Subject: Table tennis ball launcher for school halls and public clubs

Dear design office,

Our national sports agency equips school halls and public clubs. We are preparing a tender for a floor-standing table tennis ball launcher, so that players can train without a partner. We expect to call off 3,000 a year. It should be a middle-priced product: price weighs heavily in the award, but so do repairs.

It must take 40 mm ITTF balls, hold at least 90, and throw 30 to 90 a minute at 6 to 30 m/s. We want topspin, backspin and sidespin, up to 100 turns a second at 20 m/s. From the end of a standard table it must reach the full width of the far half, and be able to change its line between one ball and the next. Repeated balls should land within a 300 mm circle. Elevation should run from 15 degrees down to 25 up, and release height should adjust by 120 mm. Elevation, height and the kind of spin may be set by hand between drills.

Settings must survive careless hands: 150 N pressed straight down at any height setting, 2.5 N m against the elevation, and 1 N m of twist about the line of throw.

Parked, it must fit a floor space of 550 x 400 mm and stand no higher than 1.2 m at its lowest height setting. One person must be able to lift it over a step, so 14 kg at most, and otherwise push it.

It runs on 230 V and may draw 120 W. IEC 60335-1 applies. Our own control box has a five-pole GX16 plug and a latching stop contact, which must stop the throwing even if the software hangs.

Expect 300 hours a year for five years, indoors, with caretakers doing the repairs with hand tools.

Kind regards,
Equipment procurement

**Design reasoning**

**What the ball asks for**

I start at the throw. A spin of 100 turns a second on a 40 mm ball is a surface speed of 2π x 100 x 0.02 = 12.6 m/s. At 20 m/s of flight, one side of the ball must be driven at 32.6 m/s and the other at 7.4.

One wheel against a fixed pad is cheapest, but it ties spin to speed. For 30 m/s its rim must run at 60 m/s, and every ball leaves with 239 turns a second, wanted or not. Three wheels give any spin axis without moving the head, but cost a third motor and driver. Since the kind of spin may be set by hand, I take two wheels and let the head roll 90 degrees each way.

The wheels are 94 mm across, directly on 24 V brushed motors of 10,000 rpm. That is π x 0.094 x 10,000 / 60 = 49 m/s at the rim, which leaves room for slip. The gap is 36 mm, so each microcellular polyurethane tyre gives 2 mm to the ball. At 30 m/s the pair stores about 35 J and a ball takes 1.2 J, with as much again lost in slip, so the speed drops by some 3.4%.

**Bringing the balls up**

A hopper above the head would feed by gravity. But the head already reaches about 1,085 mm when tilted fully up, and a 150 mm bowl on top breaks the 1.2 m limit. So the basin sits low, with its rim at 386 mm, and the balls are pushed up as one queue. About 6.3 litres at 58% packing, over 33.5 cm³ a ball, gives some 110 balls.

A disc with six pockets could do the pushing, but it is about 130 mm across and must strip each ball out of its pocket into the channel. A screw under a straight channel needs no such transfer. Its lead is 44 mm, so one turn moves one ball and the 100 rpm gearmotor covers the rate. At full height the queue rises 0.92 m: 23 balls, or 0.6 N. The motor's rated 0.6 N m gives 2π x 0.6 / 0.044 = 86 N before friction, so drag in the bends and the leaf that holds back the leading ball are well covered. Mitre gears drive a soft-fingered stirrer from the same shaft, because balls arch over an outlet.

The queue runs up an extruded aluminium column. A 44 mm tube with a 42 mm bore slides inside it for 150 mm of height. An eccentric lever presses a rubber shoe on this tube, and a screw in a slot is both key and upper stop.

**A head that moves around an open bore**

Every axis has to leave 42 mm free for balls. The swing therefore turns on two thin 45 x 55 x 6 bearings round a hollow spindle. To cover the table's 1.525 m width just behind the net at 25 degrees, the axis must stand at least 0.7625 / tan 25° = 1.64 m away, or 0.27 m behind the table's end.

At 90 balls a minute I have 0.67 s to change line. Reaching 180 degrees a second in 0.25 s, a full 50 degree sweep takes 0.53 s. I put the head at 0.042 kg m², so it needs 12.6 x 0.042 = 0.53 N m. The stepper's 0.26 N m through 80:18 gives 1.16 at standstill, and I count on 0.8 moving.

For the tilt, a rigid elbow would swing its foot about 30 mm off the column when the head goes from 7 to 30 degrees up, and the queue would fall out. A corrugated hose of 60 mm radius bends instead. A worm on a fixed 38-tooth brass wheel sets the angle from 20 down to 30 up. A push of 2.5 N m and some 1.6 from the head's own weight put 4.1 / 0.0152 = 270 N on a tooth, about 149 MPa at its root. The lead angle is 4.6 degrees, so it locks while friction stays above 0.08.

The roll turns on two PTFE bushes. A knob squeezes a 10 x 14 mm rubber shoe by a fifth, roughly 250 N. Holding 1 N m at 23 mm radius then needs a friction of only 0.17.

**Weight, and what 3,000 a year pays for**

The machine is tall, so the weight belongs at the floor. The base plate is 10 mm steel, 78 kg per square metre, laser-cut and powder-coated. A moulded base would leave the head's weight to govern. The rear casters have wheel brakes.

At this volume moulds pay for the shells, basin, housings and carriers, all shaped with draft and even walls. Stamping dies do not, so chassis, brackets and yoke are laser-cut, with simple bends where needed. The column has its own extrusion die. Round pieces that need true seats are turned. Spine, right shell, door and mains cover are flame-retardant ABS. So are both halves of the feed housing, because they border the mains bay and plain ABS would be a weak point in the IEC test; this grade costs a little more per kilogram. Glass-filled nylon takes the clamping loads in collar, band and neck. Motors, ball bearings, sintered bushes, coupling, hose, casters and the enclosed supply are bought.

**Wiring and the stop**

All 230 V wiring lies behind a screwed cover or the screwed right shell, and the chassis is earthed. The control box's stop contact lies in a relay's coil circuit. Opened, it cuts both motor rails and puts the wheels on a brake resistor without the microcontroller.

One harness climbs a channel at the column's rear, with a loop behind the door for the lift. It is laid in sideways with its plugs on. Two leads hang in loops to the wheel motors.

**Building and repairing it**

The core is stacked with the right chassis lying flat: supply, housing half, screw and stirrer shafts, column, second half, left chassis and board plate, then nine bolts from above. It goes onto the plate, followed by gearmotor, main board, spine and shells. Collar, mast, neck and wheel carriers follow, and the basin last.

The whole left side is a door to the board and the clear feed cover. A wheel comes off after three hood screws and one set screw. The gap is reset by two screws under the motor cap, which also takes up tyre wear.

**Check against the brief**

- Balls: about 110 held, met. Rate: up to 100 a minute, met.
- Speed and spin: wheel speeds suffice, at about 1,200 rpm for 6 m/s and 8,650 for 30 m/s with full spin. Slip is to be tested.
- Far half and change of line: met by calculation, to be tested with the harness on.
- Landing circle: swing backlash of 0.31 mm at 40 mm radius is 23 mm at 3 m. The rest is to be tested, as the wheels have no encoders.
- Elevation 20 down to 30 up, and height travel 150 mm: met.
- Holding loads: to be tested. With some 27 N of mast and head on top of the 150, the height shoe alone needs a friction near 0.4, and vibration may creep the worm, in which case its knob needs a brake. The lever also squeezes a 1 mm tube wall, so I will gauge the bore with the lever closed. With the mast raised, the key's slot lies beside the shoe and weakens this wall, so its bending there has to be worked out before release.
- Floor space about 480 x 325 mm with casters turned out, and height about 1,085 mm at the worst tilt: met.
- Mass: my budget was 11 kg and my estimate is 12.6, still without the inner hoods. Over budget, with 1.4 kg left for these below 14 kg; to be weighed.
- Power: 4.3 A x 24 V = 103 W, about 117 W at the mains at 88% efficiency. The margin is thin and the efficiency assumed, so this is to be tested.
- Stop contact and GX16 socket: met.
- IEC 60335-1: missed until each wheel has an inner hood and the feed screw is out of reach, and otherwise to be tested. With the front casters 58 mm from the middle, I estimate tipping at about 11 degrees with the head raised and swung, against 10. One degree is within the error of such an estimate, so they stand 92 mm out, on a plate that is 0.37 kg heavier for it. Beside the centre of gravity, some 320 mm up, this moves the tipping line out by 0.45 x 34 = 15 mm, and (62 + 15) / 320 is the tangent of 13.5 degrees. The hoods cover only the outer half of each wheel, so a finger can touch a tyre beside the barrel. This is my largest open point. Each wheel needs an inner hood that shuts its tyre in right up to the barrel, at the cost of another mould and perhaps more screws in a wheel change. Its shape between barrel, carrier and motor plate has to be worked out, with room for the wheel's 5 mm of gap travel. The model below doesn't have these hoods yet, and they hold up its release. Through the bare barrel a finger would also reach the tyres, some 27 mm in. So a muzzle is glued onto its end, with its mouth 82 mm ahead of the tyres' windows. The standard's test finger is 80 mm long, and its 50 mm stop can't enter the 48 mm mouth. The muzzle widens from 44 mm to that, which leaves a ball 4 mm all round at the mouth. At 6 m/s it drops 1.8 mm on its way there from the wheels, and full spin at 20 m/s bends its path by less than 1 mm. The feed screw is open too: its flight turns 80 mm below the funnel's outlet, just where the test finger ends, so it needs a longer throat or a guard.
- 1,500 hours: to be tested. Motor brushes and tyres are wear parts.
- Repairs with hand tools: missed for the ball leaf and the roll shoe. The glued barrel collar holds the carriers shut round them, so it must be made removable. The other repairs are to be tried.
- Cost: not costed.

Two more points stay open. The ABS motor arms have a resonance inside the speed range; balancing each wheel to 0.7 g mm keeps the exciting force at 0.8 N, but how far the arms then swing must still be calculated, and they may need stiffening. And the caster brakes stop the wheels, not the swivels, so a long drill may shuffle the aim. Casters that lock both must replace them.

design.py (build123d, millimetres) builds the pieces and their assembly, and ends with product, the parts list, where each made piece names the folder of its shop programs. Its other words: bodies: what moves as one, the first standing still; joins: how the copies of a body hold; joints: a tree, each at 0 in the pose drawn; after: joints that move first; holds_by: the pair that keeps a setting, or hand, or load; stops: copies that meet at the end of a range; couples: gears, screws, belts and cables; cables: drawn only; order: each copy with the way it comes from, and how far; show: about six seconds of the product at work; comes_out: pulls right out; in_place: wound, tied or threaded where it sits; yearly: how many are made in a year; spec: the ratings, loads, sizes and flows of such a product; drives: what moves each axis; tools: tool points with their payload. Part 1 of 4:

FILE: design.py
"""Floor-standing two-wheel table tennis ball launcher. x is the direction of throw; the origin lies on the floor under the column."""

from functools import cache
from math import acos, atan2, cos, degrees, hypot, pi, radians, sin, sqrt, tan

from build123d import *
from build123d.topology import SkipClean


TOP, SIDE, END = Plane.XY, Plane.XZ, Plane.YZ  # sketches in (x, y), in (x, z) with depth to the right, and in (y, z)
DRAFT, FINE_DRAFT = 1, 0.6
SHUT_OFF, FINE_SHUT_OFF = 4, 3  # the lean where steel shuts on steel
SHOULDER = [(sin(radians(a)) / sin(radians(82)), 1 - cos(radians(a))) for a in (0, 16, 32, 48, 64, 82)]  # shares of a rounding, up and in
WALL, SHEET, SEAM = 2.5, 2, 0.3
INSIDE_R, OUTSIDE_R = WALL / 2, 1.5 * WALL  # where moulded walls meet
PATH_D = 42  # least bore for the ITTF 40 mm ball
PILOT, SMALL_PILOT = 2.3, 1.7  # for 2.9 and 2.2 thread-forming screws
CLEAR = {2: 2.4, 3: 3.4, 4: 4.5, 5: 5.5}
CLINCH, CLINCH_BODY = {3: 4.2, 4: 5.4}, {3: (6.3, 1.5), 4: (7.9, 2)}  # self-clinching nuts: hole; diameter and height
INSERT = {2: (3, 3), 3: (4, 6), 4: (5, 4)}  # heat-set inserts: hole and length
SCREW_HEADS = {"ISO7045": {2: (4, 1.6), 3: (5.6, 2.4), 4: (8, 3.1)}, "ISO4762": {4: (7, 4)}, "ISO7380": {3: (5.7, 1.65), 4: (7.6, 2.2), 5: (9.5, 2.75)}, "TAPPING": {2.2: (4.2, 1.8), 2.9: (5.5, 2.4)}}

# Base plate and casters
PLATE_TOP, PLATE_T, PLATE_EDGE, EDGE_BREAK = 70, 10, 3, 0.4
PLATE_OUTLINE = [(-57, 196, 27), (48, 61, 105), (168, 61, 48), (248, 113, 60), (316, 108, 30), (383, 34, 50)]
AIR_SLOTS = [*((130, 290, y) for y in (-20, 0, 20)), (220, 270, -60), (220, 270, 60)]  # ahead of the mains bay
AIR_SLOT_W = 10  # too narrow for a finger
REAR_CASTERS, FRONT_CASTERS = [(-21, -124), (-21, 124)], [(298, -92), (298, 92)]
CASTERS = REAR_CASTERS + FRONT_CASTERS
CASTER_D, CASTER_W, CASTER_TRAIL = 38, 36, 10
PEDAL_W, PEDAL_REACH, PEDAL_Z = 12, 27, (10, 13)  # the rear casters' brake pedal, measured from the axle
FOOT_Y, RIGHT_FEET, LEFT_FEET = 42, (-18, 130, 270), (-18, 70)

# Base shells: the plan's control points low down and at the top, and the height of the shoulder between them
SHELL_TOP, SHELL_WALL, SHELL_DRAFT, SHELL_PLAN_Z, SPINE_HALF = 240, 3, 1.2, 95, 40
SHELL_PLAN = [(-54, 0, -44, 0, 12), (-54, 18, -44, 14, 12), (-54, 34, -44, 26, 12), (-53, 48, -43, 35, 12), (-47, 55, -38, 38, 14), (-30, 54, -25, 38, 16),
              (10, 54, 10, 38, 18), (70, 54, 70, 38, 18), (130, 54, 130, 38, 18), (162, 54, 165, 38, 18), (180, 61, 188, 38, 22), (200, 77, 210, 47, 30),
              (230, 88, 232, 61, 34), (262, 91, 258, 66, 36), (296, 85, 283, 60, 40), (330, 70, 304, 44, 44), (358, 51, 316, 29, 48), (376, 26, 322, 14, 50), (381, 0, 324, 0, 50)]
PANEL_X, PANEL_Z, PANEL_RISE = (0, 215), (101, 193), 4
LOGO_FIELD, LABEL_FIELD, FIELD_DEPTH = (20, 142, 137, 177, 19.5), (15, 123, 113, 174, 4), 0.4
GROOVE_X, GROOVE_Z, GROOVE_R, GROOVE_DEPTH = (148, 336), (138, 160), 7, 1.5
SWITCH_AT, SWITCH_CUT = (11, 203), (28, 11)
CORNER_LUG, SHELL_FOOT_X, SHELL_FOOT_Z = (-35, 84), 100, PLATE_TOP + 0.8  # the gates' vestiges clear the plate
SHELL_SCREWS = [(-20, 100), (-33, 160), (89, 84), (183, 188)]
HINGE_AT, HINGE_ROD_D, HINGE_HEAD, KNUCKLE_D, KNUCKLES, HINGE_LUG = (-50, 45.5), 3, (5, 1.5), 7, [(SHELL_FOOT_Z, 82), (198, 210)], (210.5, 214.5)
HINGE_BUSH = (4.5, 5, 7.5, 0.75)  # diameter and length; those of its flange, which carries the door
DOOR_KNOB_AT, DOOR_KNOB_D, DOOR_KNOB_H, DOOR_BOSS = (336, 184), 16, 12, (37.8, 69)
LATCH_D, LATCH_FLATS, TONGUE_REACH, KEEPER = 8, 6, 23, (352, 37.9, 174)
LATCH_GAP, LATCH_WASHER_T = 1.5, 2.2  # the foam is squeezed by a third
LATCH_SHANK = DOOR_BOSS[1] - DOOR_BOSS[0] + LATCH_GAP + 0.1
INLET_Z, INLET_CUT, SOCKET_Z, SOCKET_D, SPINE_SCREW = 91, (27.4, 31.4), 150, 16, (18, 122)  # IEC 60320 C14 with fuse drawer, and GX16
FIN_AT = (190, 220)

# Saddle, rings, funnel and basin
SADDLE_TOP, SADDLE_REAR, SADDLE_HALF = 290, -42.5, 36
SADDLE_SLOPE = [(24, 306), (98, 258, 85), (200, 253)]
SADDLE_RIBS = range(58, 170, 8)
FOOT_RING_H, FOOT_RING_FRONT, FOOT_RING_PEGS, PEG_D = 12, 42, [(27, -9), (27, 9)], 4
NECK_X, DECK_R, NECK_BORE_R, NECK_SCREW_R = 255, 67, 55, 61
NECK_RING = ((68, 240.2), (78.5, 257))
BASIN_ROWS = [(251, 184.3, 325.7, 70.7, 2), (257, 178.8, 331.2, 76.2, 2), (275, 154, 345, 92, 2.2), (299, 126, 356, 105, 2.4), (327, 99, 363, 115, 2.7), (356, 77, 367, 122, 2.9), (384.5, 64, 373, 127, 3.1)]  # z, rear, front, half width, fullness
RIM_Z, RIM_OUT, SPIGOT_Z = (375, 386), 11, 230
BASIN_FLOOR_SLOPE, BASIN_FOOT_H = 23, 3.5
FUNNEL_Z, FUNNEL_R, FUNNEL_SLOPE, OUTLET_X = (203.3, 205.5, 237), 58, 12, 220

# Feeder
PATH_Z, PATH_R, BEND_R, SOCKET_TOP = 135, 22, 60, 234
SCREW_Z, SCREW_X, SCREW_LEAD, SCREW_TURNS, SCREW_ROOT_D, SCREW_D, FLIGHT_T = 104, (98.6, 270), 44, 3, 17, 44, (3, 2.4)
SHAFT_HEX, JOURNAL_D, SHAFT_FLAT, BUSH_D, BUSH_L, BUSH_FLANGE, CLIP = 10, 8, 0.5, 12, 8, (16, 2), (7, 14, 0.9)  # the clip is DIN 6799 7
THROAT_X, THROAT_D, THROAT_TOP, END_PLAY, JOURNAL_PLAY, CLIP_GROOVE = 202, 46, 203, 0.2, 0.03, 0.95
MITRE_MODULE, MITRE_TEETH, MITRE_FACE, MITRE_BACKLASH, MITRE_HUB_D, MITRE_BACK, MITRE_PIN, CROSS_PIN_D = 1.25, 20, 5, 0.25, 14, 22, 18, 3  # back and pin from the cones' apex
MITRE_GATE = (0, 5.6)
STIRRER_SEATS, STIRRER_Z, STIRRER_FLATS, STIRRER_HUB_D, STIRRER_CAP = (SCREW_Z + MITRE_BACK + END_PLAY + BUSH_FLANGE[1], 198), (228, 246), 6, 16, 3
STIRRER_FOOT, STIRRER_THREAD = SCREW_Z + 10, 7
FINGERS, FINGER_D = [(236, 0, 38), (240, 135, 52)], (6.5, 5)  # height, angle and length; they sweep the funnel and the basin's outlet
HOUSING_HALF, CHASSIS_REAR, CHASSIS_TOP, STANDOFF_D, SOCKET_SLIT = 28, -46, 228, 4.2, 0.2
CHASSIS_FACE = HOUSING_HALF + SHEET
REAR_BOLTS, FRONT_BOLTS = [(-41, 205), (32, 222), (-8, 128), (70, 166), (70, 103)], [(181, 166), (272, 185), (279, 145), (279, 88)]
SPIGOT_BOLTS, SPIGOT, SPIGOT_TRAVEL, HOUSING_PEGS = [FRONT_BOLTS[3], REAR_BOLTS[2]], (7.6, 2), 0.6, [(108, SCREW_Z), (260, SCREW_Z)]
WINDOW, COVER_Y, COVER_SCREWS = (116, 170, 114, 157), 26.5, [(x, z) for x in (119, 167) for z in (75.5, 162)]
COUPLING_X, COUPLING_D, COUPLING_BORE, FEED_MOTOR_X = (277, 300), 20, 7, 309  # Oldham, for 1.5 mm of offset
FEED_SCREW_X = SCREW_X[0] + BUSH_FLANGE[1] + END_PLAY
FEED_CLIP_X, STIRRER_CLIP_Z = SCREW_X[1] - BUSH_FLANGE[1] - END_PLAY - CLIP[2], STIRRER_SEATS[1] + BUSH_FLANGE[1] + END_PLAY
GEARMOTOR_PCD, GEARMOTOR_SHAFT_D, BRACKET_SCREWS = 31, 6, [(325, -23), (325, 23)]
SUPPLY_BOX, SUPPLY_T, SUPPLY_SCREWS = (66, 175, 175, 227), 45, [(70, 222), (171, 180)]
EARTH_AT, MAINS_HOLES, GROMMET_D, SWITCH_TAB = (20, 95), [(-27, 128), (52, 192)], 12, (4, 11.5, 15.5)  # the tabs' root, tip and depth
MAINS_SCREWS, CABLE_NOTCHES, CABLE_CLAMP_RISE, BOLT_HEAD_HOLE = [(-28, 122), (-4, 183), (74, 86), (165, 174)], [(-29, 167, 8), (-26, 147, 5)], 9, 8.5
MAIN_BOARD, MAIN_BOARD_POST, BOARD_INSET, BOARD_T = (204, 308, 80, 198), 10, 4.5, 1.6
SUPPLY_PLUG, FEED_PLUG, CONTROLLER_PLUG, HARNESS_SOCKET = (230, 189), (300, 139), (211, 101), (213, 176)

# Column and height clamp
COLUMN_D, COLUMN_BORE, COLUMN_Z, CHANNEL_X, CHANNEL_HALF, CHANNEL_TOP = 48, 44.4, (PATH_Z + BEND_R, 675), -36.5, 8, 639
COLUMN_PEG_Z, HARNESS_X, HARNESS_D, HARNESS_EYE, CHANNEL_SLIT = 215, -31, 6.5, 7.5, 5.5  # the harness is pressed in through the slit
TUBE_D, TUBE_Z, LIFT = 44, (420, 750), 150
COLLAR_Z, COLLAR_R, COLLAR_NECK_R, COLLAR_SCREW_Z, COLLAR_PAD_R = (632, 699, 725), 27.2, 25, 666, 28.7
KEY_SLOT_Z, KEY_SLOT_W = (COLLAR_SCREW_Z - LIFT + 0.1, COLLAR_SCREW_Z + 1), 4.2
NET_SOCKET = (48, 14, 661)
HOOK_X, HOOK_SCREW_Y, HOOK_SCREW_Z, HOOK_T, HOOK_LEAN = -40, 12.5, 635.5, 1.5, 20
LEVER_AT, LEVER_HALF, CAM_R, CAM_THROW, LEVER_PIN_D = (-33, 684), 5.8, 5, (1, -0.15), 3
SHOE_Z, SHOE_H, SHOE_PLATE_T, SHOE_SQUEEZE = 678, 20.7, 1.5, 0.9  # the rubber is squeezed by a fifth
SHOE_X = LEVER_AT[0] + CAM_THROW[0] + CAM_R
BAND_R, BAND_BOLT_X, BAND_HALF, LEVER_OPEN, GATE_RELIEF = 29.2, 37, 31, 122.8, 0.7

# Swing unit
BOX_Z, BOX_REAR_Z, BOX_X, BOX_STEP_X, BOX_HALF, BOX_REAR_HALF = (742, 822), 747, (-91, 43), -27, 36.5, 35.5
VENT_AT, VENT_D, VENT_RISE = (-52, 782), 40, 4
BOX_SCREW, LID_SCREWS, LID_TAB_Y = (2, 777), [(-69, 812), (-32, 812)], BOX_REAR_HALF - WALL - 0.2
LID_Z, HUMP_TOP, LID_X, LID_HALF, LID_RIBS = (818, 841), 860, (-94, 47), 40.5, range(-75, -30, 6)
DECK_Z, DECK_X, DECK_HALF, SPINDLE_D, SPINDLE_FLANGE, SPINDLE_SCREW_R = 788, (-85, 33.5), 29, 50, (66, 4), 29
DECK_TAB_Y = BOX_HALF - WALL - 0.1
BEARING, SLEEVE_D, SLEEVE_Z, SLEEVE_SCREW_R, UPPER_BEARING_Z = (45, 55, 6), 67, (801, 837), 30.5, 828  # 6709
SLEEVE_SCREW_ANGLES, SLEEVE_THREAD, SPINDLE_SCREW_ANGLES, MAGNET_D, MAGNET_T = range(45, 360, 90), 10, (0, 125, 235), 6, 3
SWING_MODULE, PINION_TEETH, SECTOR_TEETH, SECTOR_SPAN, GEAR_W = 1, 18, 80, 12, 6
PINION_W, PINION_HUB, PINION_BACKLASH = 8, (14, 15), 0.08
MESH_PLAY = 0.15  # the pinion stands this far outside the pitch circles' contact
STEPPER_X, STEPPER_HOLES, STEPPER_SHAFT_D = -SWING_MODULE * (PINION_TEETH + SECTOR_TEETH) / 2 - MESH_PLAY, 31, 5  # NEMA 17
HEAD_BOARD, HEAD_BOARD_POST, HEAD_BOARD_HOLES, MAGNET_Z = (-84, -36, 29), 25, [(x, y) for x in (-79, -45) for y in (-25, 25)], 819
HARNESS_HOLE, HARNESS_NOTCH = (-36, 25.5), (-69, -55, 22)
RING_GROOVE, RING_W, SWING = 43.8, 1.6, 25
SWING_STOP, STOP_PIN, STOP_LUG = SWING + 1, (4, 8), (38.5, 3.5)  # the pin's size; the angle at which each lug ends, and its height
YOKE_Z, YOKE_HALF, YOKE_ROOT, YOKE_ARM_X = 841.5, 32, (-14, 30), 6
TILT_RANGE, HORN_R, HORN_W, HORN_STOP_U = (-20, 30), 20, 10, 16.8  # the horns stop on the gear case's front wall
CUFF_BORE, CUFF_D, BARB_D, BARB_ROOT, BARB_GROOVE, CUFF_U = 44, 49.4, 46, 45, 2.5, (12, 17)  # the cuffs are stretched by 2 to 4.5 %
ELBOW_Z, ELBOW_R, ELBOW_D, ELBOW_RIBS, TILT = 849, 60, 54, 15, 7
PIVOT = (ELBOW_R * (1 - sin(radians(TILT))), ELBOW_Z + ELBOW_R * cos(radians(TILT)))

# Head, measured from the tilt axis along the barrel
BARREL_D, BARREL_U, WINDOW_U, WINDOW_W, WINDOW_R = 46, (60.5, 164), (93.2, 154), 9.5, 8
NECK_U, NECK_SCREWS, CASE_REAR, CASE_HALF, CASE_DEPTH, CHEEK, CHEEK_DEPTH = (17, 29), [(21, 30), (24.5, -39)], -30, 26, 54, (-12, 15), 41
WORM_MODULE, WORM_TEETH, WORM_D, WORM_Y, WORM_LEN, TILT_SHAFT_D = 0.8, 38, 10, 41, 20, 5
WORM_END, WORM_COLLAR, WORM_BACKLASH, WORM_CHAMFER = CASE_HALF - 3.7, 7, 0.1, 2
WORM_U, WHEEL_SCREW_R, WHEEL_JOURNAL_D, PIVOT_D = -(WORM_MODULE * WORM_TEETH + WORM_D) / 2, 8.5, 6, 8
KNOB_D, KNOB_H, KNOB_BORE, KNOB_DISH, TILT_KNOB_W, ROLL_KNOB_U, ROLL_KNOB_Y = 36, 11, 8, (24, 1.5), 46, 45, 46
ROLL_SHOE, ROLL_SHOE_Y, ROLL_SQUEEZE, LOCK_NUT, LOCK_NUT_Y = (10, 14), 25.4, 0.6, (10, 5), 27.9  # the rubber is squeezed by a fifth; the nut is DIN 557 M6
LOCK_THREAD, LOCK_RELIEF_D, LOCK_SHANK_D = (ROLL_SHOE_Y + SHOE_PLATE_T, LOCK_NUT_Y + LOCK_NUT[1] - 1.5), 4.7, 8
CARRIER_R, CARRIER_U, ARM_DEPTH, FIN_TIP = 33, (30, 78), 28, 59
ARM_OUTLINE = [(31, 10), (31.5, 49, 8), (39, 55, 8), (82, 60.5, 3), (86, 52, 20), (92, 43, 20), (102, 35, 1.5), (77, 31, 2), (77, 10)]
ROLL_BUSH, ROLL_RIB_U, BARREL_RIB_U, CARRIER_PEG_U, NECK_PEG_U = (50, 7, 54, 1), 54, 60.8, 70, 23
CARRIER_SCREWS, CARRIER_SCREW_W = (42, 72), 28.5
CARRIER_HOLES = [(70, -9), (70, 9)]
PLATE_SCREWS, MOTOR_PLATE_T, GAP_SCREW_R, GAP_TRAVEL = [(41, 44), (70, 50.5), (73, 39.5)], 4, 22.5, (-1, 4)  # each wheel is set from 1 out to 4 in
ROLL_STOP_U, ROLL_STOP_W, ROLL_STOP_R = 25.5, (4.55, 13), (29.4, 32.6)
BARREL_COLLAR = [(30, 78.3), (29.6, 85), (23.8, 92)]  # its nose clears the spinning tyres at their narrowest gap
MUZZLE_U, MUZZLE_R = (155, 236), (22, 24)  # the mouth is over 80 mm ahead of the barrel's windows, and too narrow for the test finger's 50 mm stop
DETENT_U, DETENT_SLOT, DETENT_NOTCH, DETENT_T, DETENT_W, DETENT_TIP = (63.8, 66.5, 79), (81, 88), (20, 24.9), 0.3, 6, 17.3
NIP_U, WHEEL_D, WHEEL_W, WHEEL_GAP, HUB_D, HUB_BOSS, HUB_SCREW_Z = 121, 94, 27, 36, 42, (20, 21), -16.5
TYRE_EDGE, HUB_RECESS = 1.5, (34, 14)  # the recess is on the motor's side
WHEEL_OFFSET = (WHEEL_D + WHEEL_GAP) / 2
MOTOR_Y, MOTOR_D, MOTOR_L, MOTOR_SHAFT_D, MOTOR_HOLES = 19, 36, 50, 5, 25  # size 545
GUARD_R, GUARD_LOW_R, GUARD_T, HOOD_R, HOOD_SIDE, HOOD_SCREW_R, HOOD_SCREW_ANGLES = 55, 31.5, 2, 53, 18, 53.5, (10, 90, 170)
CAP_D, CAP_FLANGE, CAP_H, CAP_SCREW_R, LEAD_ANGLE, LEAD_TIE_R, LEAD_TIE_Z = 43, (59, 13), 59, 32.5, 215, 25, 7
MOTOR_FACE, TERMINAL_R, CORE_D = MOTOR_Y + GUARD_T, 12, 1.3


# ---------------------------------------------------------------- Sketches and features

def polar(r, angle, about=(0, 0)):
    return about[0] + r * cos(radians(angle)), about[1] + r * sin(radians(angle))


def shape(*corners):
    """A sketch through corners (x, y), or (x, y, r) where the corner is rounded."""
    points, runs = [Vector(*c[:2]) for c in corners], []
    for k, (corner, p) in enumerate(zip(corners, points)):
        back, on = (points[k - 1] - p).normalized(), (points[(k + 1) % len(points)] - p).normalized()
        r, half = corner[2] if len(corner) > 2 else 0, radians(back.get_angle(on)) / 2
        runs.append([p + back * (r / tan(half)), p + (back + on).normalized() * (r / sin(half) - r), p + on * (r / tan(half))] if r else [p])
    edges = []
    for run, following in zip(runs, runs[1:] + runs[:1]):
        edges += [Edge.make_three_point_arc(*run)] if len(run) > 1 else []
        edges += [Edge.make_line(run[-1], following[0])] if (run[-1] - following[0]).length > 1e-6 else []
    face = Face(Wire(edges))
    return face if face.normal_at().Z > 0 else shape(*corners[::-1])


def both_sides(half):
    """Corners on the side y > 0, followed by their mirror images."""
    return [*half, *((c[0], -c[1], *c[2:]) for c in half[::-1] if c[1])]


def rect(x0, x1, y0, y1, r=0):
    return shape((x0, y0, r), (x1, y0, r), (x1, y1, r), (x0, y1, r))


def centred(at, w, h, r=0):
    return rect(at[0] - w / 2, at[0] + w / 2, at[1] - h / 2, at[1] + h / 2, r)


def disc(d, at=(0, 0)):
    return Face(Wire.make_circle(d / 2, Plane(origin=at)))


def slot(a, b, w):
    """A slot whose ends are centred on a and b."""
    return Pos((a[0] + b[0]) / 2, (a[1] + b[1]) / 2) * Rot(Z=degrees(atan2(b[1] - a[1], b[0] - a[0]))) * centred((0, 0), hypot(b[0] - a[0], b[1] - a[1]) + w, w, w / 2)


def ring_through(points):
    return Wire(Edge.make_spline(points, periodic=True, parameters=list(range(len(points) + 1))))


def teeth(module, count, backlash, which=None):
    """Edges of involute teeth of 20 degrees, from root to root; the first tooth points along x."""
    pitch, edges = module * count / 2, []
    base, tip, root = pitch * cos(radians(20)), pitch + module, pitch - 1.25 * module
    involute = lambda r: tan(a := acos(min(base / r, 1))) - a
    half = lambda r: degrees((pi * module / 2 - backlash) / (2 * pitch) + involute(pitch) - involute(r))
    low = max(root, base)
    for k in which or range(count):
        mid = 360 * k / count
        for way in (-1, 1):
            edges.append(Edge.make_three_point_arc(*(polar(r, mid + way * half(r)) for r in (low, pitch, tip))))
            edges += [Edge.make_line(polar(root, mid + way * half(low)), polar(low, mid + way * half(low)))] if low > root else []
        edges.append(Edge.make_three_point_arc(*(polar(tip, mid + way * half(tip)) for way in (-1, 0, 1))))
        edges.append(Edge.make_three_point_arc(*(polar(root, a) for a in (mid + half(low), mid + 180 / count, mid + 360 / count - half(low)))))
    return edges


def pad(sketch, plane, start, end, draft=0, mode=Mode.ADD):
    """Extrudes a sketch from start to end along the plane's normal; with draft it narrows toward the end."""
    solid = extrude(sketch.faces(), amount=abs(end - start), dir=(0, 0, 1), taper=draft, mode=Mode.PRIVATE)
    add(plane.offset(start).location * (solid if end > start else solid.mirror(TOP)), mode=mode)


def pocket(sketch, plane, start, end, draft=0):
    pad(sketch, plane, start, end, draft, Mode.SUBTRACT)


def spin(profile, plane=TOP, mode=Mode.ADD):
    """Revolves corners (radius, height) about the plane's normal."""
    revolve(plane.location * (SIDE.location * shape(*profile)), Axis(plane.origin, plane.z_dir), mode=mode)


def bosses(places, d, plane, start, end, draft=0, mode=Mode.ADD):
    """Round bosses of diameter d at start."""
    frames = [Plane(plane.from_local_coords((*p, start)), plane.x_dir, plane.z_dir * (1 if end > start else -1)) for p in places]
    h = abs(end - start)
    add([Solid.make_cone(d / 2, d / 2 - h * tan(radians(draft)), h, f) if draft else Solid.make_cylinder(d / 2, h, f) for f in frames], mode=mode)


def holes(places, d, plane, start, end, draft=0):
    bosses(places, d, plane, start, end, draft, Mode.SUBTRACT)


def shouldered(foot, rings):
    """A straight wall from the foot to the first ring, and a smooth shoulder through the rings."""
    return Solid(Shell([Face(foot), *Shell.make_loft([foot, rings[0]], ruled=True).faces(), *Shell.make_loft(rings).faces(), Face(rings[-1])]))


def cushion(section, plane, start, end, rounding, draft=DRAFT):
    """A drafted body that rounds off over its last stretch; section(f, t) takes the share f of the rounding and the draft's inset t."""
    levels = [(start, 0), *((end - rounding * (1 - rise), f) for rise, f in SHOULDER)]
    foot, *rings = [(plane.offset(h).location * section(f, (h - start) * tan(radians(draft)))).outer_wire() for h, f in levels]
    return shouldered(foot, rings)


def along_x(z):
    """The plane whose normal is the line along x at height z."""
    return Plane((0, 0, z), END.x_dir, END.z_dir)


def helical_groove(profile, lead, start, turns):
    """Cuts a right-handed groove of corners (radius, height) about z, one turn at a time."""
    path = Wire(Edge.make_helix(lead, lead, profile[0][0]))
    turn = Solid.sweep(SIDE.location * shape(*profile), path, is_frenet=True)
    for k in range(turns):
        add(Pos(Z=start + k * lead) * turn, mode=Mode.SUBTRACT)


# ---------------------------------------------------------------- Base

def plate_blank():
    """The base plate with its edges still square."""
    with BuildPart() as plate:
        pad(shape(*both_sides(PLATE_OUTLINE)), TOP, -PLATE_T, 0)
        for x0, x1, y in AIR_SLOTS:
            pocket(slot((x0, y), (x1, y), AIR_SLOT_W), TOP, -PLATE_T, 0)
        holes(CASTERS, 8, TOP, -PLATE_T, 0)  # M8 caster stems
        holes([*((x, -FOOT_Y) for x in RIGHT_FEET), *((x, FOOT_Y) for x in LEFT_FEET), *BRACKET_SCREWS], 4, TOP, -PLATE_T, 0)
        holes([HINGE_AT], HINGE_BUSH[0], TOP, -PLATE_T, 0)
    return plate.part


def make_base_plate():
    with BuildPart() as plate:
        add(plate_blank())
        fillet(plate.faces().sort_by(Axis.Z)[-1].outer_wire().edges(), PLATE_EDGE)
        under, *_, top = plate.faces().sort_by(Axis.Z)
        cut = [e for wire in (*under.wires(), *top.inner_wires()) for e in wire.edges() if not e.is_closed]
        caster_holes = top.edges().filter_by(lambda e: e.is_closed and e.radius > 3)
        chamfer([*cut, *caster_holes], EDGE_BREAK)
    return plate.part


def shell_ring(wall=0, z=None, rise=0, inset=0):
    """The outline of the base, or of the room inside a wall: at height z, or part of the way up and in over the shoulder."""
    rows = [*SHELL_PLAN[7:], *((x, -y, xt, -yt, h) for x, y, xt, yt, h in SHELL_PLAN[-2:0:-1]), *SHELL_PLAN[:7]]
    control = []
    for k, (x, y, xt, yt, shoulder) in enumerate(rows):
        along = Vector(*rows[(k + 1) % len(rows)][:2]) - Vector(*rows[k - 1][:2])
        height = z or SHELL_TOP - shoulder + rise * (shoulder - wall)
        side = Vector(x, y, height) + Vector(along.Y, -along.X).normalized() * (wall + (height - SHELL_PLAN_Z) * tan(radians(SHELL_DRAFT)))
        control.append(side + (Vector(xt, yt, height) - side) * inset)
    return ring_through([(control[k - 1] + control[k] * 4 + control[(k + 1) % len(rows)]) / 6 for k in range(len(rows))])


@cache
def base_body(wall=0):
    """The base as one solid, from which spine, shell and door are cut."""
    return shouldered(shell_ring(wall, PLATE_TOP - 20), [shell_ring(wall, rise=rise, inset=f / SHOULDER[-1][1]) for rise, f in SHOULDER])


def shell_half_width(x, z):
    return max(v.Y for v in shell_ring(z=z).intersect(Edge.make_line((x, 0, z), (x, 200, z))).vertices())


def spine_zone(gap=0, mode=Mode.ADD):
    """What the black spine takes of the base: a band and the round deck."""
    low, high = PLATE_TOP - 30, SHELL_TOP + 70
    half = lambda z: SPINE_HALF + gap + (SHELL_TOP - z) * tan(radians(FINE_DRAFT))
    with BuildPart() as zone:
        pad(shape((-half(low), low), (half(low), low), (half(high), high), (-half(high), high)), END, -100, 420)
        bosses([(NECK_X, 0)], 2 * (DECK_R + gap), TOP, SHELL_TOP - 20, high)
    add(zone.part, mode=mode)


def side_panel(wall=0, mode=Mode.ADD):
    """The raised panel on the right side, which runs out into the bulge."""
    face = SHELL_PLAN[6][1] - 1 + PANEL_RISE
    grow = 4 - 0.41 * wall
    outline = rect(PANEL_X[0] - grow, PANEL_X[1] + 30, PANEL_Z[0] - grow, PANEL_Z[1] + grow, 45 + grow)
    with BuildPart() as panel:
        pad(outline, SIDE, face - PANEL_RISE - 4 - wall, face - wall, 45)
        if wall:
            fillet(panel.edges().group_by(Axis.Y)[0], wall / 2)
    add(panel.part, mode=mode)


def side_shell(field):
    """What shell and door share, on the right side: the wall with its panel, a sunk field in it, and two grooves."""
    face = SHELL_PLAN[6][1] - 1 + PANEL_RISE
    with BuildPart() as room:
        add(base_body(SHELL_WALL))
        side_panel(SHELL_WALL)
    with BuildPart() as shell:
        add(base_body())
        side_panel()
        fillet(shell.edges(Select.NEW), SHELL_WALL / 2)
        pocket(rect(*field), SIDE, face - FIELD_DEPTH, face + 1)
        for z in GROOVE_Z:
            xs = [GROOVE_X[0] + (GROOVE_X[1] - GROOVE_X[0]) * k / 12 for k in range(13)]
            line = [Vector(x, -max(shell_half_width(x, z), face), z) for x in xs]
            ways = [(line[min(k + 1, 12)] - line[max(k - 1, 0)]).normalized() for k in range(13)]
            centres = [p + Vector(w.Y, -w.X) * (GROOVE_R - GROOVE_DEPTH + 2.2 * (k in (0, 12))) for k, (p, w) in enumerate(zip(line, ways))]
            add(Solid.make_loft([Wire.make_circle(GROOVE_R, Plane(c, Vector(w.Y, -w.X), w)) for c, w in zip(centres, ways)]), mode=Mode.SUBTRACT)
        add(room.part, mode=Mode.SUBTRACT)
        pad(shape((0, SHELL_FOOT_Z - 0.3), (-100, SHELL_FOOT_Z + 0.7), (-100, SHELL_TOP + 5), (0, SHELL_TOP + 5)), END, -100, 420, mode=Mode.INTERSECT)
        pad(centred((SHELL_FOOT_X, 1 - SHELL_PLAN[6][1]), 12, 2.6), TOP, SHELL_FOOT_Z + 1, SHELL_FOOT_Z)  # land for the gate
        spine_zone(SEAM, Mode.SUBTRACT)
    return shell.part


def make_right_shell():
    with BuildPart() as posts:
        bosses(SHELL_SCREWS, 6.4, SIDE, CHASSIS_FACE, 80, -FINE_DRAFT)
        add(base_body(SHELL_WALL / 2), mode=Mode.INTERSECT)
        for x, z in SHELL_SCREWS:  # the post in the bulge is the longest, and is cored deeper
            holes([(x, z)], PILOT + 0.1, SIDE, CHASSIS_FACE, 56 if x > SHELL_PLAN[9][0] else 49, 0.5)
    with BuildPart() as shell:
        add(side_shell(LOGO_FIELD))
        add(posts.part)
        pocket(centred(SWITCH_AT, *SWITCH_CUT), SIDE, 45, 60)
        pocket(rect(-70, CORNER_LUG[0] + SEAM, PLATE_TOP - 5, CORNER_LUG[1] + SEAM), SIDE, 30, 60)
    return shell.part


def hinge_notch(mode=Mode.SUBTRACT):
    """The door's room for the spine's lug and the rod's head, given on the right."""
    x, y = HINGE_AT
    pad(rect(-90, x + 6, KNUCKLES[1][1] - 1.2, SHELL_TOP + 30), SIDE, SPINE_HALF - 5, y + 4.5, SHUT_OFF, mode)


def make_door():
    """The whole left shell swings on a rod at its rear edge."""
    x, y = HINGE_AT[0], -HINGE_AT[1]
    with BuildPart() as webs:
        for z0, z1 in KNUCKLES:
            pad(shape((x + 1, y), (x + KNUCKLE_D / 2 + 0.05, y), (x + KNUCKLE_D / 2 + 0.5, y - 10), (x + 1, y - 10)), TOP, z0 + 0.4, z1 - 0.1)
        add(base_body(SHELL_WALL / 2), mode=Mode.INTERSECT)
    with BuildPart() as door:
        add(side_shell(LABEL_FIELD))
        pocket(rect(-70, x + 5, y - 2, 0), TOP, PLATE_TOP, KNUCKLES[1][1])
        add(webs.part)
        for z0, z1 in KNUCKLES:
            bosses([(x, y)], KNUCKLE_D, TOP, z0, z1)
        hinge_notch()
        holes([(x, y)], HINGE_ROD_D + 0.2, TOP, PLATE_TOP, KNUCKLES[1][1])
        bosses([DOOR_KNOB_AT], 14, SIDE, DOOR_BOSS[1] - 8, DOOR_BOSS[0], FINE_DRAFT)
        bosses([DOOR_KNOB_AT], 14.4, SIDE, DOOR_BOSS[1] - 9, DOOR_BOSS[1], FINE_DRAFT)
        holes([DOOR_KNOB_AT], LATCH_D + 0.7, SIDE, DOOR_BOSS[1], DOOR_BOSS[0], 0.5)
        mirror(about=SIDE, mode=Mode.REPLACE)
    return door.part


def column_outline(play=0):
    return disc(COLUMN_D + 2 * play) + rect(CHANNEL_X - play, 0, -CHANNEL_HALF - play, CHANNEL_HALF + play, 4 + play)


def saddle(wall=0, mode=Mode.ADD):
    """The hump that carries the column's foot ring and slopes down to the neck ring."""
    low, (r0, z0), (r1, z1) = SHELL_TOP - 2 - 3 * wall, *NECK_RING
    half = SADDLE_HALF - wall + (SHELL_TOP - low) * tan(radians(2))
    rear = SADDLE_REAR + SADDLE_HALF - half
    slope = [(c[0] - 0.35 * wall, c[1] - wall, *(r + wall for r in c[2:])) for c in SADDLE_SLOPE]
    with BuildPart() as hump:
        pad(shape((rear, -half, half), (NECK_X - 56, -half), (NECK_X - 56, half), (rear, half, half)), TOP, low, SADDLE_TOP + 12, 2)
        pad(shape((-60, low), (slope[-1][0], low), *slope[::-1], (-60, slope[0][1])), SIDE, -50, 50, mode=Mode.INTERSECT)
        fillet([e for e in hump.edges() if abs(e.center().Y) > 25 and e.center().X > 30 and e.center().X < 180 and e.bounding_box().min.Z > SHELL_TOP + 1], 8 - wall)
        pocket(rect(-60, 100, -50, 50), TOP, SADDLE_TOP - wall, SADDLE_TOP + 20)
        if wall:
            fillet(hump.edges().group_by(Axis.Z)[-1], wall / 2)
        spin([(0, low - 1), (r0 + SEAM + 1.2 * wall, low - 1), (r0 + SEAM + 1.2 * wall, z0), (r1 + SEAM + 1.2 * wall, z1), (0, z1)], Plane((NECK_X, 0, 0)), Mode.SUBTRACT)
    add(hump.part, mode=mode)


def neck_screws():
    return [polar(NECK_SCREW_R, a, (NECK_X, 0)) for a in (25, 155, 205, 335)]


def spine_moulding():
    slope = shape((-60, SHELL_TOP), (SADDLE_SLOPE[-1][0], SHELL_TOP), *SADDLE_SLOPE[::-1], (-60, SADDLE_SLOPE[0][1])).outer_wire()
    with BuildPart() as zone:
        spine_zone()
        pad(rect(-70, CORNER_LUG[0], -70, 0), TOP, PLATE_TOP - 5, CORNER_LUG[1])
        pocket(rect(-120, 440, -100, 100), TOP, 0, PLATE_TOP)
    with BuildPart() as keeper:  # the door's tongue turns behind it
        pad(shape((KEEPER[1] - 0.6, SHELL_TOP), (KEEPER[1], KEEPER[2]), (KEEPER[1] + 1.6, KEEPER[2]), (KEEPER[1] + 2.2, SHELL_TOP)), END, KEEPER[0], 380)
        add(base_body(SHELL_WALL / 2), mode=Mode.INTERSECT)
    with BuildPart() as inside:
        add(base_body(SHELL_WALL / 2))
        saddle(SHELL_WALL / 2)
    with BuildPart() as fin:  # screwed to the right chassis
        pad(rect(FIN_AT[0] - 5, FIN_AT[0] + 5, -HOUSING_HALF - SHEET - 3.2, -HOUSING_HALF - SHEET + 0.3), TOP, SHELL_TOP + 12, FIN_AT[1] - 6, FINE_DRAFT)
        add(inside.part, mode=Mode.INTERSECT)
    with BuildPart() as lug:  # for the door's hinge rod
        pad(slot(HINGE_AT, (HINGE_AT[0], 0), KNUCKLE_D - 1), TOP, *HINGE_LUG)
        pad(centred((HINGE_AT[0], sum(HINGE_LUG) / 2), KNUCKLE_D - 1.1, HINGE_LUG[1] - HINGE_LUG[0]), SIDE, -SPINE_HALF, -HINGE_AT[1] - KNUCKLE_D, FINE_DRAFT, Mode.INTERSECT)
    with SkipClean(), BuildPart() as spine:  # its long curved edges are left unmerged
        add(base_body())
        add(zone.part, mode=Mode.INTERSECT)
        saddle()
        for x in SADDLE_RIBS:
            z = max(v.Y for v in slope.intersect(Edge.make_line((x, 0), (x, 400))).vertices())
            pad(centred((x, 0), 3, 46, 1.2), TOP, z - 1.5, z + 1.2, 5)
        add(base_body(SHELL_WALL), mode=Mode.SUBTRACT)
        saddle(SHELL_WALL, Mode.SUBTRACT)
        add(keeper.part)
        add(fin.part)
        add(lug.part)
        pocket(column_outline(0.2), TOP, SADDLE_TOP - 5, SADDLE_TOP + 1)
        holes(FOOT_RING_PEGS, PEG_D, TOP, SADDLE_TOP - 5, SADDLE_TOP)
        holes([(NECK_X, 0)], 2 * NECK_BORE_R, TOP, SHELL_TOP - 5, SHELL_TOP + 1)
        holes(neck_screws(), CLEAR[3], TOP, SHELL_TOP - 5, SHELL_TOP + 1)
        pocket(centred((0, INLET_Z), *INLET_CUT), END, -60, -45)
        holes([(0, SOCKET_Z)], SOCKET_D + 0.2, END, -60, -45)
        holes([(way * SPINE_SCREW[0], SPINE_SCREW[1]) for way in (-1, 1)], CLEAR[4], END, -60, -45)
        holes([FIN_AT], CLEAR[3], SIDE, HOUSING_HALF, HOUSING_HALF + 8)
    return spine.part


def make_spine():
    moulding = spine_moulding()
    with SkipClean(), BuildPart() as spine:
        add(moulding)
        holes([HINGE_AT], HINGE_ROD_D + 0.2, TOP, *HINGE_LUG)
    return spine.part


def make_foot_ring():
    half, rear = SADDLE_HALF - 1.8, SADDLE_REAR + 1.8
    outline = lambda z, back, front, w: Pos(Z=z) * rect(back, front, -w, w, w - 0.5)
    with BuildPart() as ring:
        loft([outline(0, rear, FOOT_RING_FRONT, half), outline(FOOT_RING_H, rear + 1, FOOT_RING_FRONT - 8, half - 3)])
        fillet(ring.edges().group_by(Axis.Z)[-1], 1.2)
        loft([outline(0, rear + 1.8, FOOT_RING_FRONT - 2.4, half - 2), outline(FOOT_RING_H - 2, rear + 2.6, FOOT_RING_FRONT - 9, half - 4.5)], mode=Mode.SUBTRACT)
        fillet(ring.edges().filter_by_position(Axis.Z, FOOT_RING_H - 2.1, FOOT_RING_H - 1.9), 1)
        bosses(FOOT_RING_PEGS, PEG_D + 0.2, TOP, FOOT_RING_H - 1, 0, 0.5)
        bosses(FOOT_RING_PEGS, PEG_D - 0.1, TOP, 0, -3)
        pocket(column_outline(0.2), TOP, 0, FOOT_RING_H)
    return ring.part


def make_neck_ring():
    (r0, _), (r1, z1) = NECK_RING
    with BuildPart() as ring:
        spin([(NECK_BORE_R, SHELL_TOP), (r0 - 1.6, SHELL_TOP), (r1 - 0.9, z1 - 1.5), (r1 - 1, z1, 0.5), (r1 - 2.2, z1), (r1 - 3.4, z1 - 1.3), (r0 - 2.6, SHELL_TOP + WALL, INSIDE_R), (NECK_BORE_R, SHELL_TOP + WALL)])
        holes([(x - NECK_X, y) for x, y in neck_screws()], CLEAR[3], TOP, SHELL_TOP, z1)
    return ring.part


def basin_outline(z, rear, front, half, fullness):
    reach = lambda a: (abs(cos(a)) ** fullness + abs(sin(a)) ** fullness) ** (-1 / fullness)
    turns = [2 * pi * k / 32 for k in range(32)]
    return Face(ring_through([Vector((rear + front) / 2 - NECK_X + (front - rear) / 2 * reach(a) * cos(a), half * reach(a) * sin(a), z) for a in turns]))


def basin_bowl(wall=0):
    """The bowl with its coned floor as a solid, or the room inside a wall, which flares out through the rim."""
    rows = []
    for k, (z, rear, front, half, fullness) in enumerate(BASIN_ROWS):
        a, b = BASIN_ROWS[max(k - 1, 0)], BASIN_ROWS[min(k + 1, len(BASIN_ROWS) - 1)]
        inset = [wall * hypot(1, (b[i] - a[i]) / (b[0] - a[0])) for i in (1, 2, 3)]
        rows.append((z + wall * (k == 0) + wall * (k == len(BASIN_ROWS) - 1), rear + inset[0] - wall * (k == 0), front - inset[1] + wall * (k == 0), half - inset[2] + wall * (k == 0), fullness))
    rings, r = [basin_outline(*row).outer_wire() for row in rows], NECK_BORE_R - 5 - 2 * wall
    outlet = basin_outline(rows[0][0] - (rows[0][3] - r) * tan(radians(BASIN_FLOOR_SLOPE)), NECK_X - r, NECK_X + r, r, 2).outer_wire()
    return Solid(Shell([Face(outlet), *Shell.make_loft([outlet, rings[0]], ruled=True).faces(), *Shell.make_loft(rings).faces(), Face(rings[-1])]))


def basin_rim(wall=0):
    """The rolled rim as a full cap."""
    _, rear, front, half, fullness = BASIN_ROWS[-1]
    section = lambda f, t: basin_outline(0, rear - (out := RIM_OUT - wall - t - f * (RIM_OUT - 1 - wall)), front + out, half + out, fullness)
    return cushion(section, TOP, RIM_Z[0] - wall, RIM_Z[1] - wall, 8 - wall, 3)


def make_basin():
    spigot = TOP.rotated((0, 0, 180))
    with BuildPart() as basin:
        add(basin_rim())
        add(basin_rim(WALL), mode=Mode.SUBTRACT)
        add(basin_bowl())
        bosses([(0, 0)], 2 * NECK_RING[1][0] - 1, TOP, NECK_RING[1][1] + BASIN_FOOT_H, NECK_RING[1][1], 3)  # the foot that stands on the neck ring
        bosses([(0, 0)], 2 * NECK_BORE_R - 0.4, spigot, BASIN_ROWS[0][0] - 5.5, SPIGOT_Z, DRAFT)
        add(basin_bowl(WALL), mode=Mode.SUBTRACT)
        holes([(0, 0)], 2 * (NECK_BORE_R - WALL), spigot, BASIN_ROWS[0][0], SPIGOT_Z, DRAFT)
        rings = lambda z0, z1: basin.edges().filter_by_position(Axis.Z, z0, z1).filter_by(lambda e: e.bounding_box().size.Z < 0.5)
        for z, r in ((RIM_Z[1] - WALL, INSIDE_R), (RIM_Z[1], OUTSIDE_R)):  # where the bowl turns into the rim
            fillet(rings(z - 0.1, z + 0.1).sort_by(SortBy.LENGTH)[0], r)
        for k, r in ((0, INSIDE_R), (-1, OUTSIDE_R)):  # the spigot's root
            fillet(rings(SPIGOT_Z + 1, BASIN_ROWS[0][0] - 1).group_by(lambda e: round(e.center().Z))[k], r)
    return basin.part


def make_door_knob():
    end, r = 0.1 - LATCH_SHANK - SHEET, DOOR_KNOB_D / 2
    with BuildPart() as knob:
        spin([(0, DOOR_KNOB_H), (r - 1.5, DOOR_KNOB_H), (r, DOOR_KNOB_H - 1.5), (r, 0), (LATCH_D / 2, 0), (LATCH_D / 2, end), (0, end)])
        for way in (-1, 1):  # flats for the tongue
            pocket(rect(-5, 5, way * LATCH_FLATS / 2, way * 5), TOP, -LATCH_SHANK, end)
        holes([(0, 0)], 4, TOP, end, end + 10)
    return knob.part


def make_door_tongue():
    with BuildPart() as tongue:
        pad(rect(-7, TONGUE_REACH, -7, 7, 5), TOP, 0, SHEET)
        pocket(disc(LATCH_D + 0.2) & centred((0, 0), 10, LATCH_FLATS + 0.2), TOP, 0, SHEET)
    return tongue.part

def make_hinge_rod():
    with BuildPart() as rod:
        bosses([(0, 0)], HINGE_ROD_D, TOP, 0, PLATE_TOP - PLATE_T - 3 - HINGE_LUG[1])
        bosses([(0, 0)], HINGE_HEAD[0], TOP, 0, HINGE_HEAD[1])
    return rod.part


# ---------------------------------------------------------------- Feeder and chassis

def funnel_body(wall=0):
    """A round bowl whose floor falls toward an outlet over the throat, or the room inside a wall."""
    (low, lip, top), outlet, slope = FUNNEL_Z, (OUTLET_X - NECK_X, 0), tan(radians(FUNNEL_SLOPE))
    r, floor, reach = THROAT_D / 2 + WALL - wall, lip + wall - WALL + 0.4, 2 * FUNNEL_R
    with BuildPart() as body:
        spin([(0, floor - r * slope), (reach, floor + (reach - r) * slope), (reach, top + 5), (0, top + 5)], Plane(outlet))
        bosses([(0, 0)], 2 * (FUNNEL_R + WALL - wall) + 1.2, TOP, top + wall, low - 5, DRAFT, Mode.INTERSECT)
        fillet(body.edges().filter_by(GeomType.BSPLINE), OUTSIDE_R - wall)
        bosses([outlet], 2 * r, TOP, low - wall, floor + OUTSIDE_R - wall)
        pocket(centred((0, 0), 2 * reach, 2 * reach), TOP, low - wall, low - 10)
    return body.part


def make_funnel():
    posts, top = [(x - NECK_X, y) for x, y in neck_screws()], FUNNEL_Z[2]
    with BuildPart() as funnel:
        add(funnel_body())
        bosses(posts, 7.2, TOP, top, top - 12, DRAFT)  # each stands half in the wall
        add(funnel_body(WALL), mode=Mode.SUBTRACT)
        holes(posts, PILOT + 0.1, TOP, top, top - 12, 0.5)
        holes([(0, 0)], JOURNAL_D + 2, TOP, FUNNEL_Z[0], top)
    return funnel.part


def ball_way(wall=0, mode=Mode.ADD):
    """Leaning inlet throat, screw trough, ball channel, bend, and the stirrer shaft's tower; with a wall, their outside."""
    x0, x1, trough, r = SCREW_X[0] - wall, SCREW_X[1] + wall, SCREW_D / 2 + 1.5 + wall, THROAT_D / 2 + wall
    (low, high), flange, tower = STIRRER_SEATS, BUSH_FLANGE[0] / 2 + 0.5 + wall, BUSH_D / 2 + wall
    throat = [Wire.make_circle(radius, Plane((x, 0, z))) for radius, x, z in ((r - 6, THROAT_X, SCREW_Z + 13), (r, THROAT_X, PATH_Z - 1), (r, OUTLET_X, THROAT_TOP))]
    with BuildPart() as way:
        revolve(Pos(Z=COLUMN_Z[0]) * disc(2 * (PATH_R + wall)), Axis((BEND_R, 0, COLUMN_Z[0]), (0, -1, 0)), 90)
        spin([(0, BEND_R), (PATH_R + wall, BEND_R), (PATH_R + wall, THROAT_X), (0, THROAT_X)], along_x(PATH_Z))
        spin([(0, x0), (9.5, x0), (trough, x0 + 0.6, INSIDE_R + wall), (trough, x1 - 0.6, INSIDE_R + wall), (9.5, x1), (0, x1)], along_x(SCREW_Z))
        add(Solid.make_loft(throat, ruled=True))
        spin([(0, SCREW_Z), (flange, SCREW_Z), (flange, low + wall), (tower, low + wall), (tower, high), (0, high)], Plane((NECK_X, 0, 0)))
    add(way.part, mode=mode)


def socket_slit(mode=Mode.SUBTRACT):
    """The halves stand apart here, so that the two upper bolts clamp the column."""
    pad(rect(-50, 42, COLUMN_Z[0] - 7, SOCKET_TOP + 2), SIDE, -1, SOCKET_SLIT, mode=mode)


def feed_seats():
    return [(SCREW_X[0] + BUSH_FLANGE[1] - BUSH_L, SCREW_X[0] - 1), (SCREW_X[1] + 1, SCREW_X[1] - BUSH_FLANGE[1] + BUSH_L)]


def spigot_sockets(d):
    """The front socket is round and locates the halves. The rear one is a slot that points at it, and takes up their unequal shrinkage."""
    front, rear = SPIGOT_BOLTS
    toward = degrees(atan2(front[1] - rear[1], front[0] - rear[0]))
    return disc(d, front), slot(*(polar(way * SPIGOT_TRAVEL, toward, rear) for way in (-1, 1)), d)


def feed_housing(window):
    """The right half, with pegs for the chassis and spigots for the left half, which is its mirror image with a window."""
    bolts, seats, (w0, w1, z0, z1) = REAR_BOLTS + FRONT_BOLTS, feed_seats(), WINDOW
    roots = [(-30, 205), (24, 222), (10, 146), (70, 150), (70, 120), (184, 155), (235, 185), (220, 145), (268, 88)]
    waist = disc(2 * (PATH_R + WALL), (0, PATH_Z)) + disc(SCREW_D + 3 + 2 * WALL, (0, SCREW_Z))
    waist = waist.face().fillet_2d(INSIDE_R, waist.vertices().filter_by_position(Axis.Y, SCREW_Z + 1, PATH_Z - 1))
    with BuildPart() as housing:
        ball_way(WALL)
        pad(waist, END, SCREW_X[0] + 2, THROAT_X)  # rounds the crease between channel and trough
        spin([(0, COLUMN_Z[0] - 3), (COLUMN_D / 2 + 3, COLUMN_Z[0] - 2), (COLUMN_D / 2 + 3, SOCKET_TOP), (0, SOCKET_TOP + 1)])
        pad(rect(bolts[0][0], -15, COLUMN_Z[0] - WALL, bolts[0][1] + 7), SIDE, 0, CHANNEL_HALF + 3, DRAFT)
        for a, b in seats:
            bosses([(0, SCREW_Z)], BUSH_D + 2 * WALL, END, a, b)
        for bolt, root in zip(bolts, roots):
            pad(slot(bolt, root, 11), SIDE, 0, WALL)
        bosses(bolts, 10, SIDE, 0, HOUSING_HALF, DRAFT)
        if window:
            pad(rect(w0 - WALL - 0.5, w1 + WALL + 0.5, z0 - WALL - 0.5, z1 + WALL + 0.5, 5), SIDE, 0, COVER_Y, FINE_DRAFT)
            bosses(COVER_SCREWS, 7.4, SIDE, 0, COVER_Y, FINE_DRAFT)
            pocket(rect(*WINDOW, 2), SIDE, COVER_Y, -1, FINE_DRAFT)
            holes(COVER_SCREWS, 4.2, SIDE, 0, COVER_Y - 9, FINE_DRAFT)
            holes(COVER_SCREWS, PILOT, SIDE, 0, COVER_Y)
            pad(spigot_sockets(SPIGOT[0] + 4)[1], SIDE, 0, SPIGOT[1] + WALL, DRAFT)
            for socket in spigot_sockets(SPIGOT[0] + 0.1):
                pocket(socket, SIDE, 0, SPIGOT[1] + 0.3)
        else:
            bosses(HOUSING_PEGS, PEG_D, SIDE, SCREW_D / 2, HOUSING_HALF + SHEET + 1, FINE_DRAFT)
        ball_way(0, Mode.SUBTRACT)
        pocket(column_outline(), TOP, COLUMN_Z[0], SOCKET_TOP + 2)
        holes([(HARNESS_X, 0)], HARNESS_EYE, TOP, COLUMN_Z[0] - 6, COLUMN_Z[0])  # keeps the harness off the column's edge
        bosses([(0, COLUMN_PEG_Z)], PEG_D, SIDE, COLUMN_D / 2 + 1, COLUMN_BORE / 2 + 0.3)
        holes([(0, SCREW_Z)], BUSH_D, END, seats[0][0], seats[1][1])
        pocket(rect(-70, 320, 50, 260), SIDE, 0, -40)
        if not window:
            bosses(SPIGOT_BOLTS, SPIGOT[0], SIDE, 0, -SPIGOT[1], 3)
        holes(bolts, CLEAR[4] + 0.6, SIDE, -SPIGOT[1], HOUSING_HALF, FINE_DRAFT)
        socket_slit()
    return housing.part


def make_right_feed_housing():
    return feed_housing(False)


def make_left_feed_housing():
    with BuildPart() as housing:
        add(feed_housing(True))
        mirror(about=SIDE, mode=Mode.REPLACE)
    return housing.part


def make_feed_cover():
    """Its dish carries the wall of the ball channel across the window."""
    w0, w1, z0, z1 = WINDOW
    with BuildPart() as cover:
        pad(rect(w0 - 3, w1 + 3, COVER_SCREWS[0][1] - 4, COVER_SCREWS[1][1] + 4, 4), SIDE, -COVER_Y, -COVER_Y - WALL)
        pad(rect(w0 + 0.4, w1 - 0.4, z0 + 0.4, z1 - 0.4, 3), SIDE, -COVER_Y, -PATH_R + 0.3, 3)
        pocket(rect(w0 + 2.7, w1 - 2.7, z0 + 2.7, z1 - 2.7, 2), SIDE, -COVER_Y - WALL, -PATH_R - WALL + 0.3, 3)
        holes(COVER_SCREWS, CLEAR[3], SIDE, -COVER_Y, -COVER_Y - WALL)
    return cover.part


def helical_turn(profile):
    """Corners (radius, height) swept once round the feed screw's right-handed helix. Both ends lie in one leaning plane, on which the mould shuts."""
    def sweep_between(start, end):
        path = Wire(Edge.make_helix(SCREW_LEAD, SCREW_LEAD * (end - start) / 360, SCREW_ROOT_D / 2))
        return Pos(Z=SCREW_LEAD * start / 360) * Rot(Z=start) * Solid.sweep(SIDE.location * shape(*profile), path, is_frenet=True)
    ends = Plane((0, 0, SCREW_LEAD / 2), (1, 0, 0), (0, *polar(1, FINE_SHUT_OFF)))
    return [sweep_between(-45, 90).split(ends, Keep.TOP), sweep_between(90, 270), sweep_between(270, 405).split(ends, Keep.BOTTOM)]


def make_feed_screw():
    """One turn of the screw, which moves one ball; three stand end to end on the shaft. The hub's draft falls away from the flight."""
    root, r, (foot, crest), reach = SCREW_ROOT_D / 2, SCREW_D / 2, FLIGHT_T, SCREW_LEAD + 1
    low = root - reach * tan(radians(FINE_DRAFT))
    with BuildPart() as turn:
        add(helical_turn(both_sides([(root - 2, reach), (low, reach), (root, foot / 2, INSIDE_R), (r, crest / 2)])))
        for start, end in ((0, -2 * reach), (SCREW_LEAD, SCREW_LEAD + 2 * reach)):
            holes([(0, 0)], SCREW_ROOT_D + 0.2, TOP, start, end)
        bosses([(0, 0)], 2 * low - 1, TOP, 0, SCREW_LEAD)
        for end in (0, SCREW_LEAD):
            pocket(hexagon(SHAFT_HEX + 0.1), TOP, SCREW_LEAD / 2, end, -FINE_DRAFT)
    return turn.part


def clip_groove(z):
    """The corners of an E-clip's groove in a journal, from z upward."""
    r = (JOURNAL_D - JOURNAL_PLAY) / 2
    return [(r, z), (CLIP[0] / 2, z), (CLIP[0] / 2, z + CLIP_GROOVE), (r, z + CLIP_GROOVE)]


def make_feed_shaft():
    """Hexagon bar with a journal at each end; z is the place along x."""
    r, low, top = (JOURNAL_D - JOURNAL_PLAY) / 2, feed_seats()[0][0], COUPLING_X[0] + COUPLING_BORE
    with BuildPart() as shaft:
        spin([(0, low), (r - 0.5, low), (r, low + 0.5), *clip_groove(FEED_CLIP_X), (r, top - 0.5), (r - 0.5, top), (0, top)])
        pad(hexagon(SHAFT_HEX), TOP, FEED_SCREW_X, NECK_X - MITRE_BACK - END_PLAY)
        holes([(0, NECK_X - MITRE_PIN)], CROSS_PIN_D, END, -JOURNAL_D, JOURNAL_D)
        pocket(rect(-JOURNAL_D, SHAFT_FLAT - JOURNAL_D / 2, -JOURNAL_D, JOURNAL_D), TOP, top, COUPLING_X[0] + 0.5)
    return shaft.part


def make_mitre_gear():
    """Its pitch cone has its apex at the origin and opens along z; the first tooth points along x."""
    cone = MITRE_MODULE * MITRE_TEETH / sqrt(2)
    root, share, slant = cone - 1.25 * MITRE_MODULE, 1 - MITRE_FACE / cone, sqrt(0.5)
    flanks = Wire(teeth(MITRE_MODULE, MITRE_TEETH * sqrt(2), MITRE_BACKLASH / 2, [0])[:-1])  # as they lie on the back cone
    ends = flanks.start_point(), flanks.end_point()
    foot = Wire.make_polygon([ends[1], ends[1] - Vector(0.8, 0), ends[0] - Vector(0.8, 0), ends[0]], close=False)
    heel = Plane((0, 0, cone / slant), (1, 0, -1), (1, 0, 1)).location * Wire([*flanks.edges(), *foot.edges()])
    tooth = Solid.make_loft([heel, heel.transform_geometry(Matrix([[share, 0, 0, 0], [0, share, 0, 0], [0, 0, share, 0]]))], ruled=True)
    on_back = lambda reach, size=1: (reach * slant * size, (cone / slant - reach * slant) * size)
    toe, back = on_back(root - 1, share + 0.01), on_back(root - 1.5, 0.99)
    with BuildPart() as gear:
        spin([(0, toe[1]), toe, on_back(root, share + 0.01), on_back(root, 0.99), back, (MITRE_HUB_D / 2, back[1]), (MITRE_HUB_D / 2 - 0.1, MITRE_BACK), (0, MITRE_BACK)])
        add([Rot(Z=360 * k / MITRE_TEETH) * tooth for k in range(MITRE_TEETH)])
        bosses([MITRE_GATE], 2.2, TOP, toe[1] + 0.5, tooth.bounding_box().min.Z, DRAFT)  # carries the gate, clear of the thrust face and the other gear
        holes([(0, 0)], JOURNAL_D + 0.15, TOP, 0, MITRE_BACK)
        holes([(0, MITRE_PIN)], CROSS_PIN_D, END, -MITRE_HUB_D, MITRE_HUB_D)
    return gear.part


def make_stirrer_shaft():
    r, low, (seat, top) = (JOURNAL_D - JOURNAL_PLAY) / 2, STIRRER_FOOT, STIRRER_Z
    with BuildPart() as shaft:
        spin([(0, low), (r - 0.5, low), (r, low + 0.5), *clip_groove(STIRRER_CLIP_Z), (r, top - 0.5), (r - 0.5, top), (0, top)])
        for way in (-1, 1):
            pocket(rect(-5, 5, way * STIRRER_FLATS / 2, way * 5), TOP, seat, top)
        holes([(0, 0)], 3, TOP, top, top - STIRRER_THREAD)
        holes([(0, SCREW_Z + MITRE_PIN)], CROSS_PIN_D, END, -JOURNAL_D, JOURNAL_D)
    return shaft.part


def make_stirrer():
    """Two soft fingers of 90 Shore A, which break the balls' arches and bend away from a ball that is wedged."""
    (low, top), r = STIRRER_Z, STIRRER_HUB_D / 2
    with BuildPart() as stirrer:
        spin([(0, low), (r, low, 1), (r, top + STIRRER_CAP, 4), (0, top + STIRRER_CAP)])
        for z, angle, length in FINGERS:
            way = Plane((0, 0, z), z_dir=(cos(radians(angle)), 0, sin(radians(angle))), x_dir=(0, 1, 0))
            spin([(0, 0), (FINGER_D[0] / 2, 0), (FINGER_D[1] / 2, length, 2), (0, length)], way)
        pocket(disc(JOURNAL_D) & centred((0, 0), 10, STIRRER_FLATS), TOP, low, top)
        holes([(0, 0)], CLEAR[3], TOP, top, top + STIRRER_CAP)
    return stirrer.part


def chassis_side(outline, feet):
    """An upright sheet on the right, with a foot bent outward and a tab for the spine bent inward."""
    face, rear = -HOUSING_HALF - SHEET, outline[0][0] - 2 * SHEET
    with BuildPart() as side:
        pad(shape(*outline), SIDE, HOUSING_HALF, -face)
        pad(bent_strip([(-FOOT_Y - 6, PLATE_TOP), (-HOUSING_HALF, PLATE_TOP), (-HOUSING_HALF, PLATE_TOP + 6)], SHEET, SHEET), END, feet[0] - 12, feet[-1] + 10)
        pad(bent_strip([(rear, 7 - SPINE_SCREW[0]), (rear, face), (rear + 6, face)], SHEET, SHEET), TOP, SPINE_SCREW[1] - 9, SPINE_SCREW[1] + 9)
        holes([(x, -FOOT_Y) for x in feet], CLEAR[4], TOP, PLATE_TOP, PLATE_TOP + SHEET)
        holes([(-SPINE_SCREW[0], SPINE_SCREW[1])], CLINCH[4], END, rear, rear + SHEET)
    return side.part
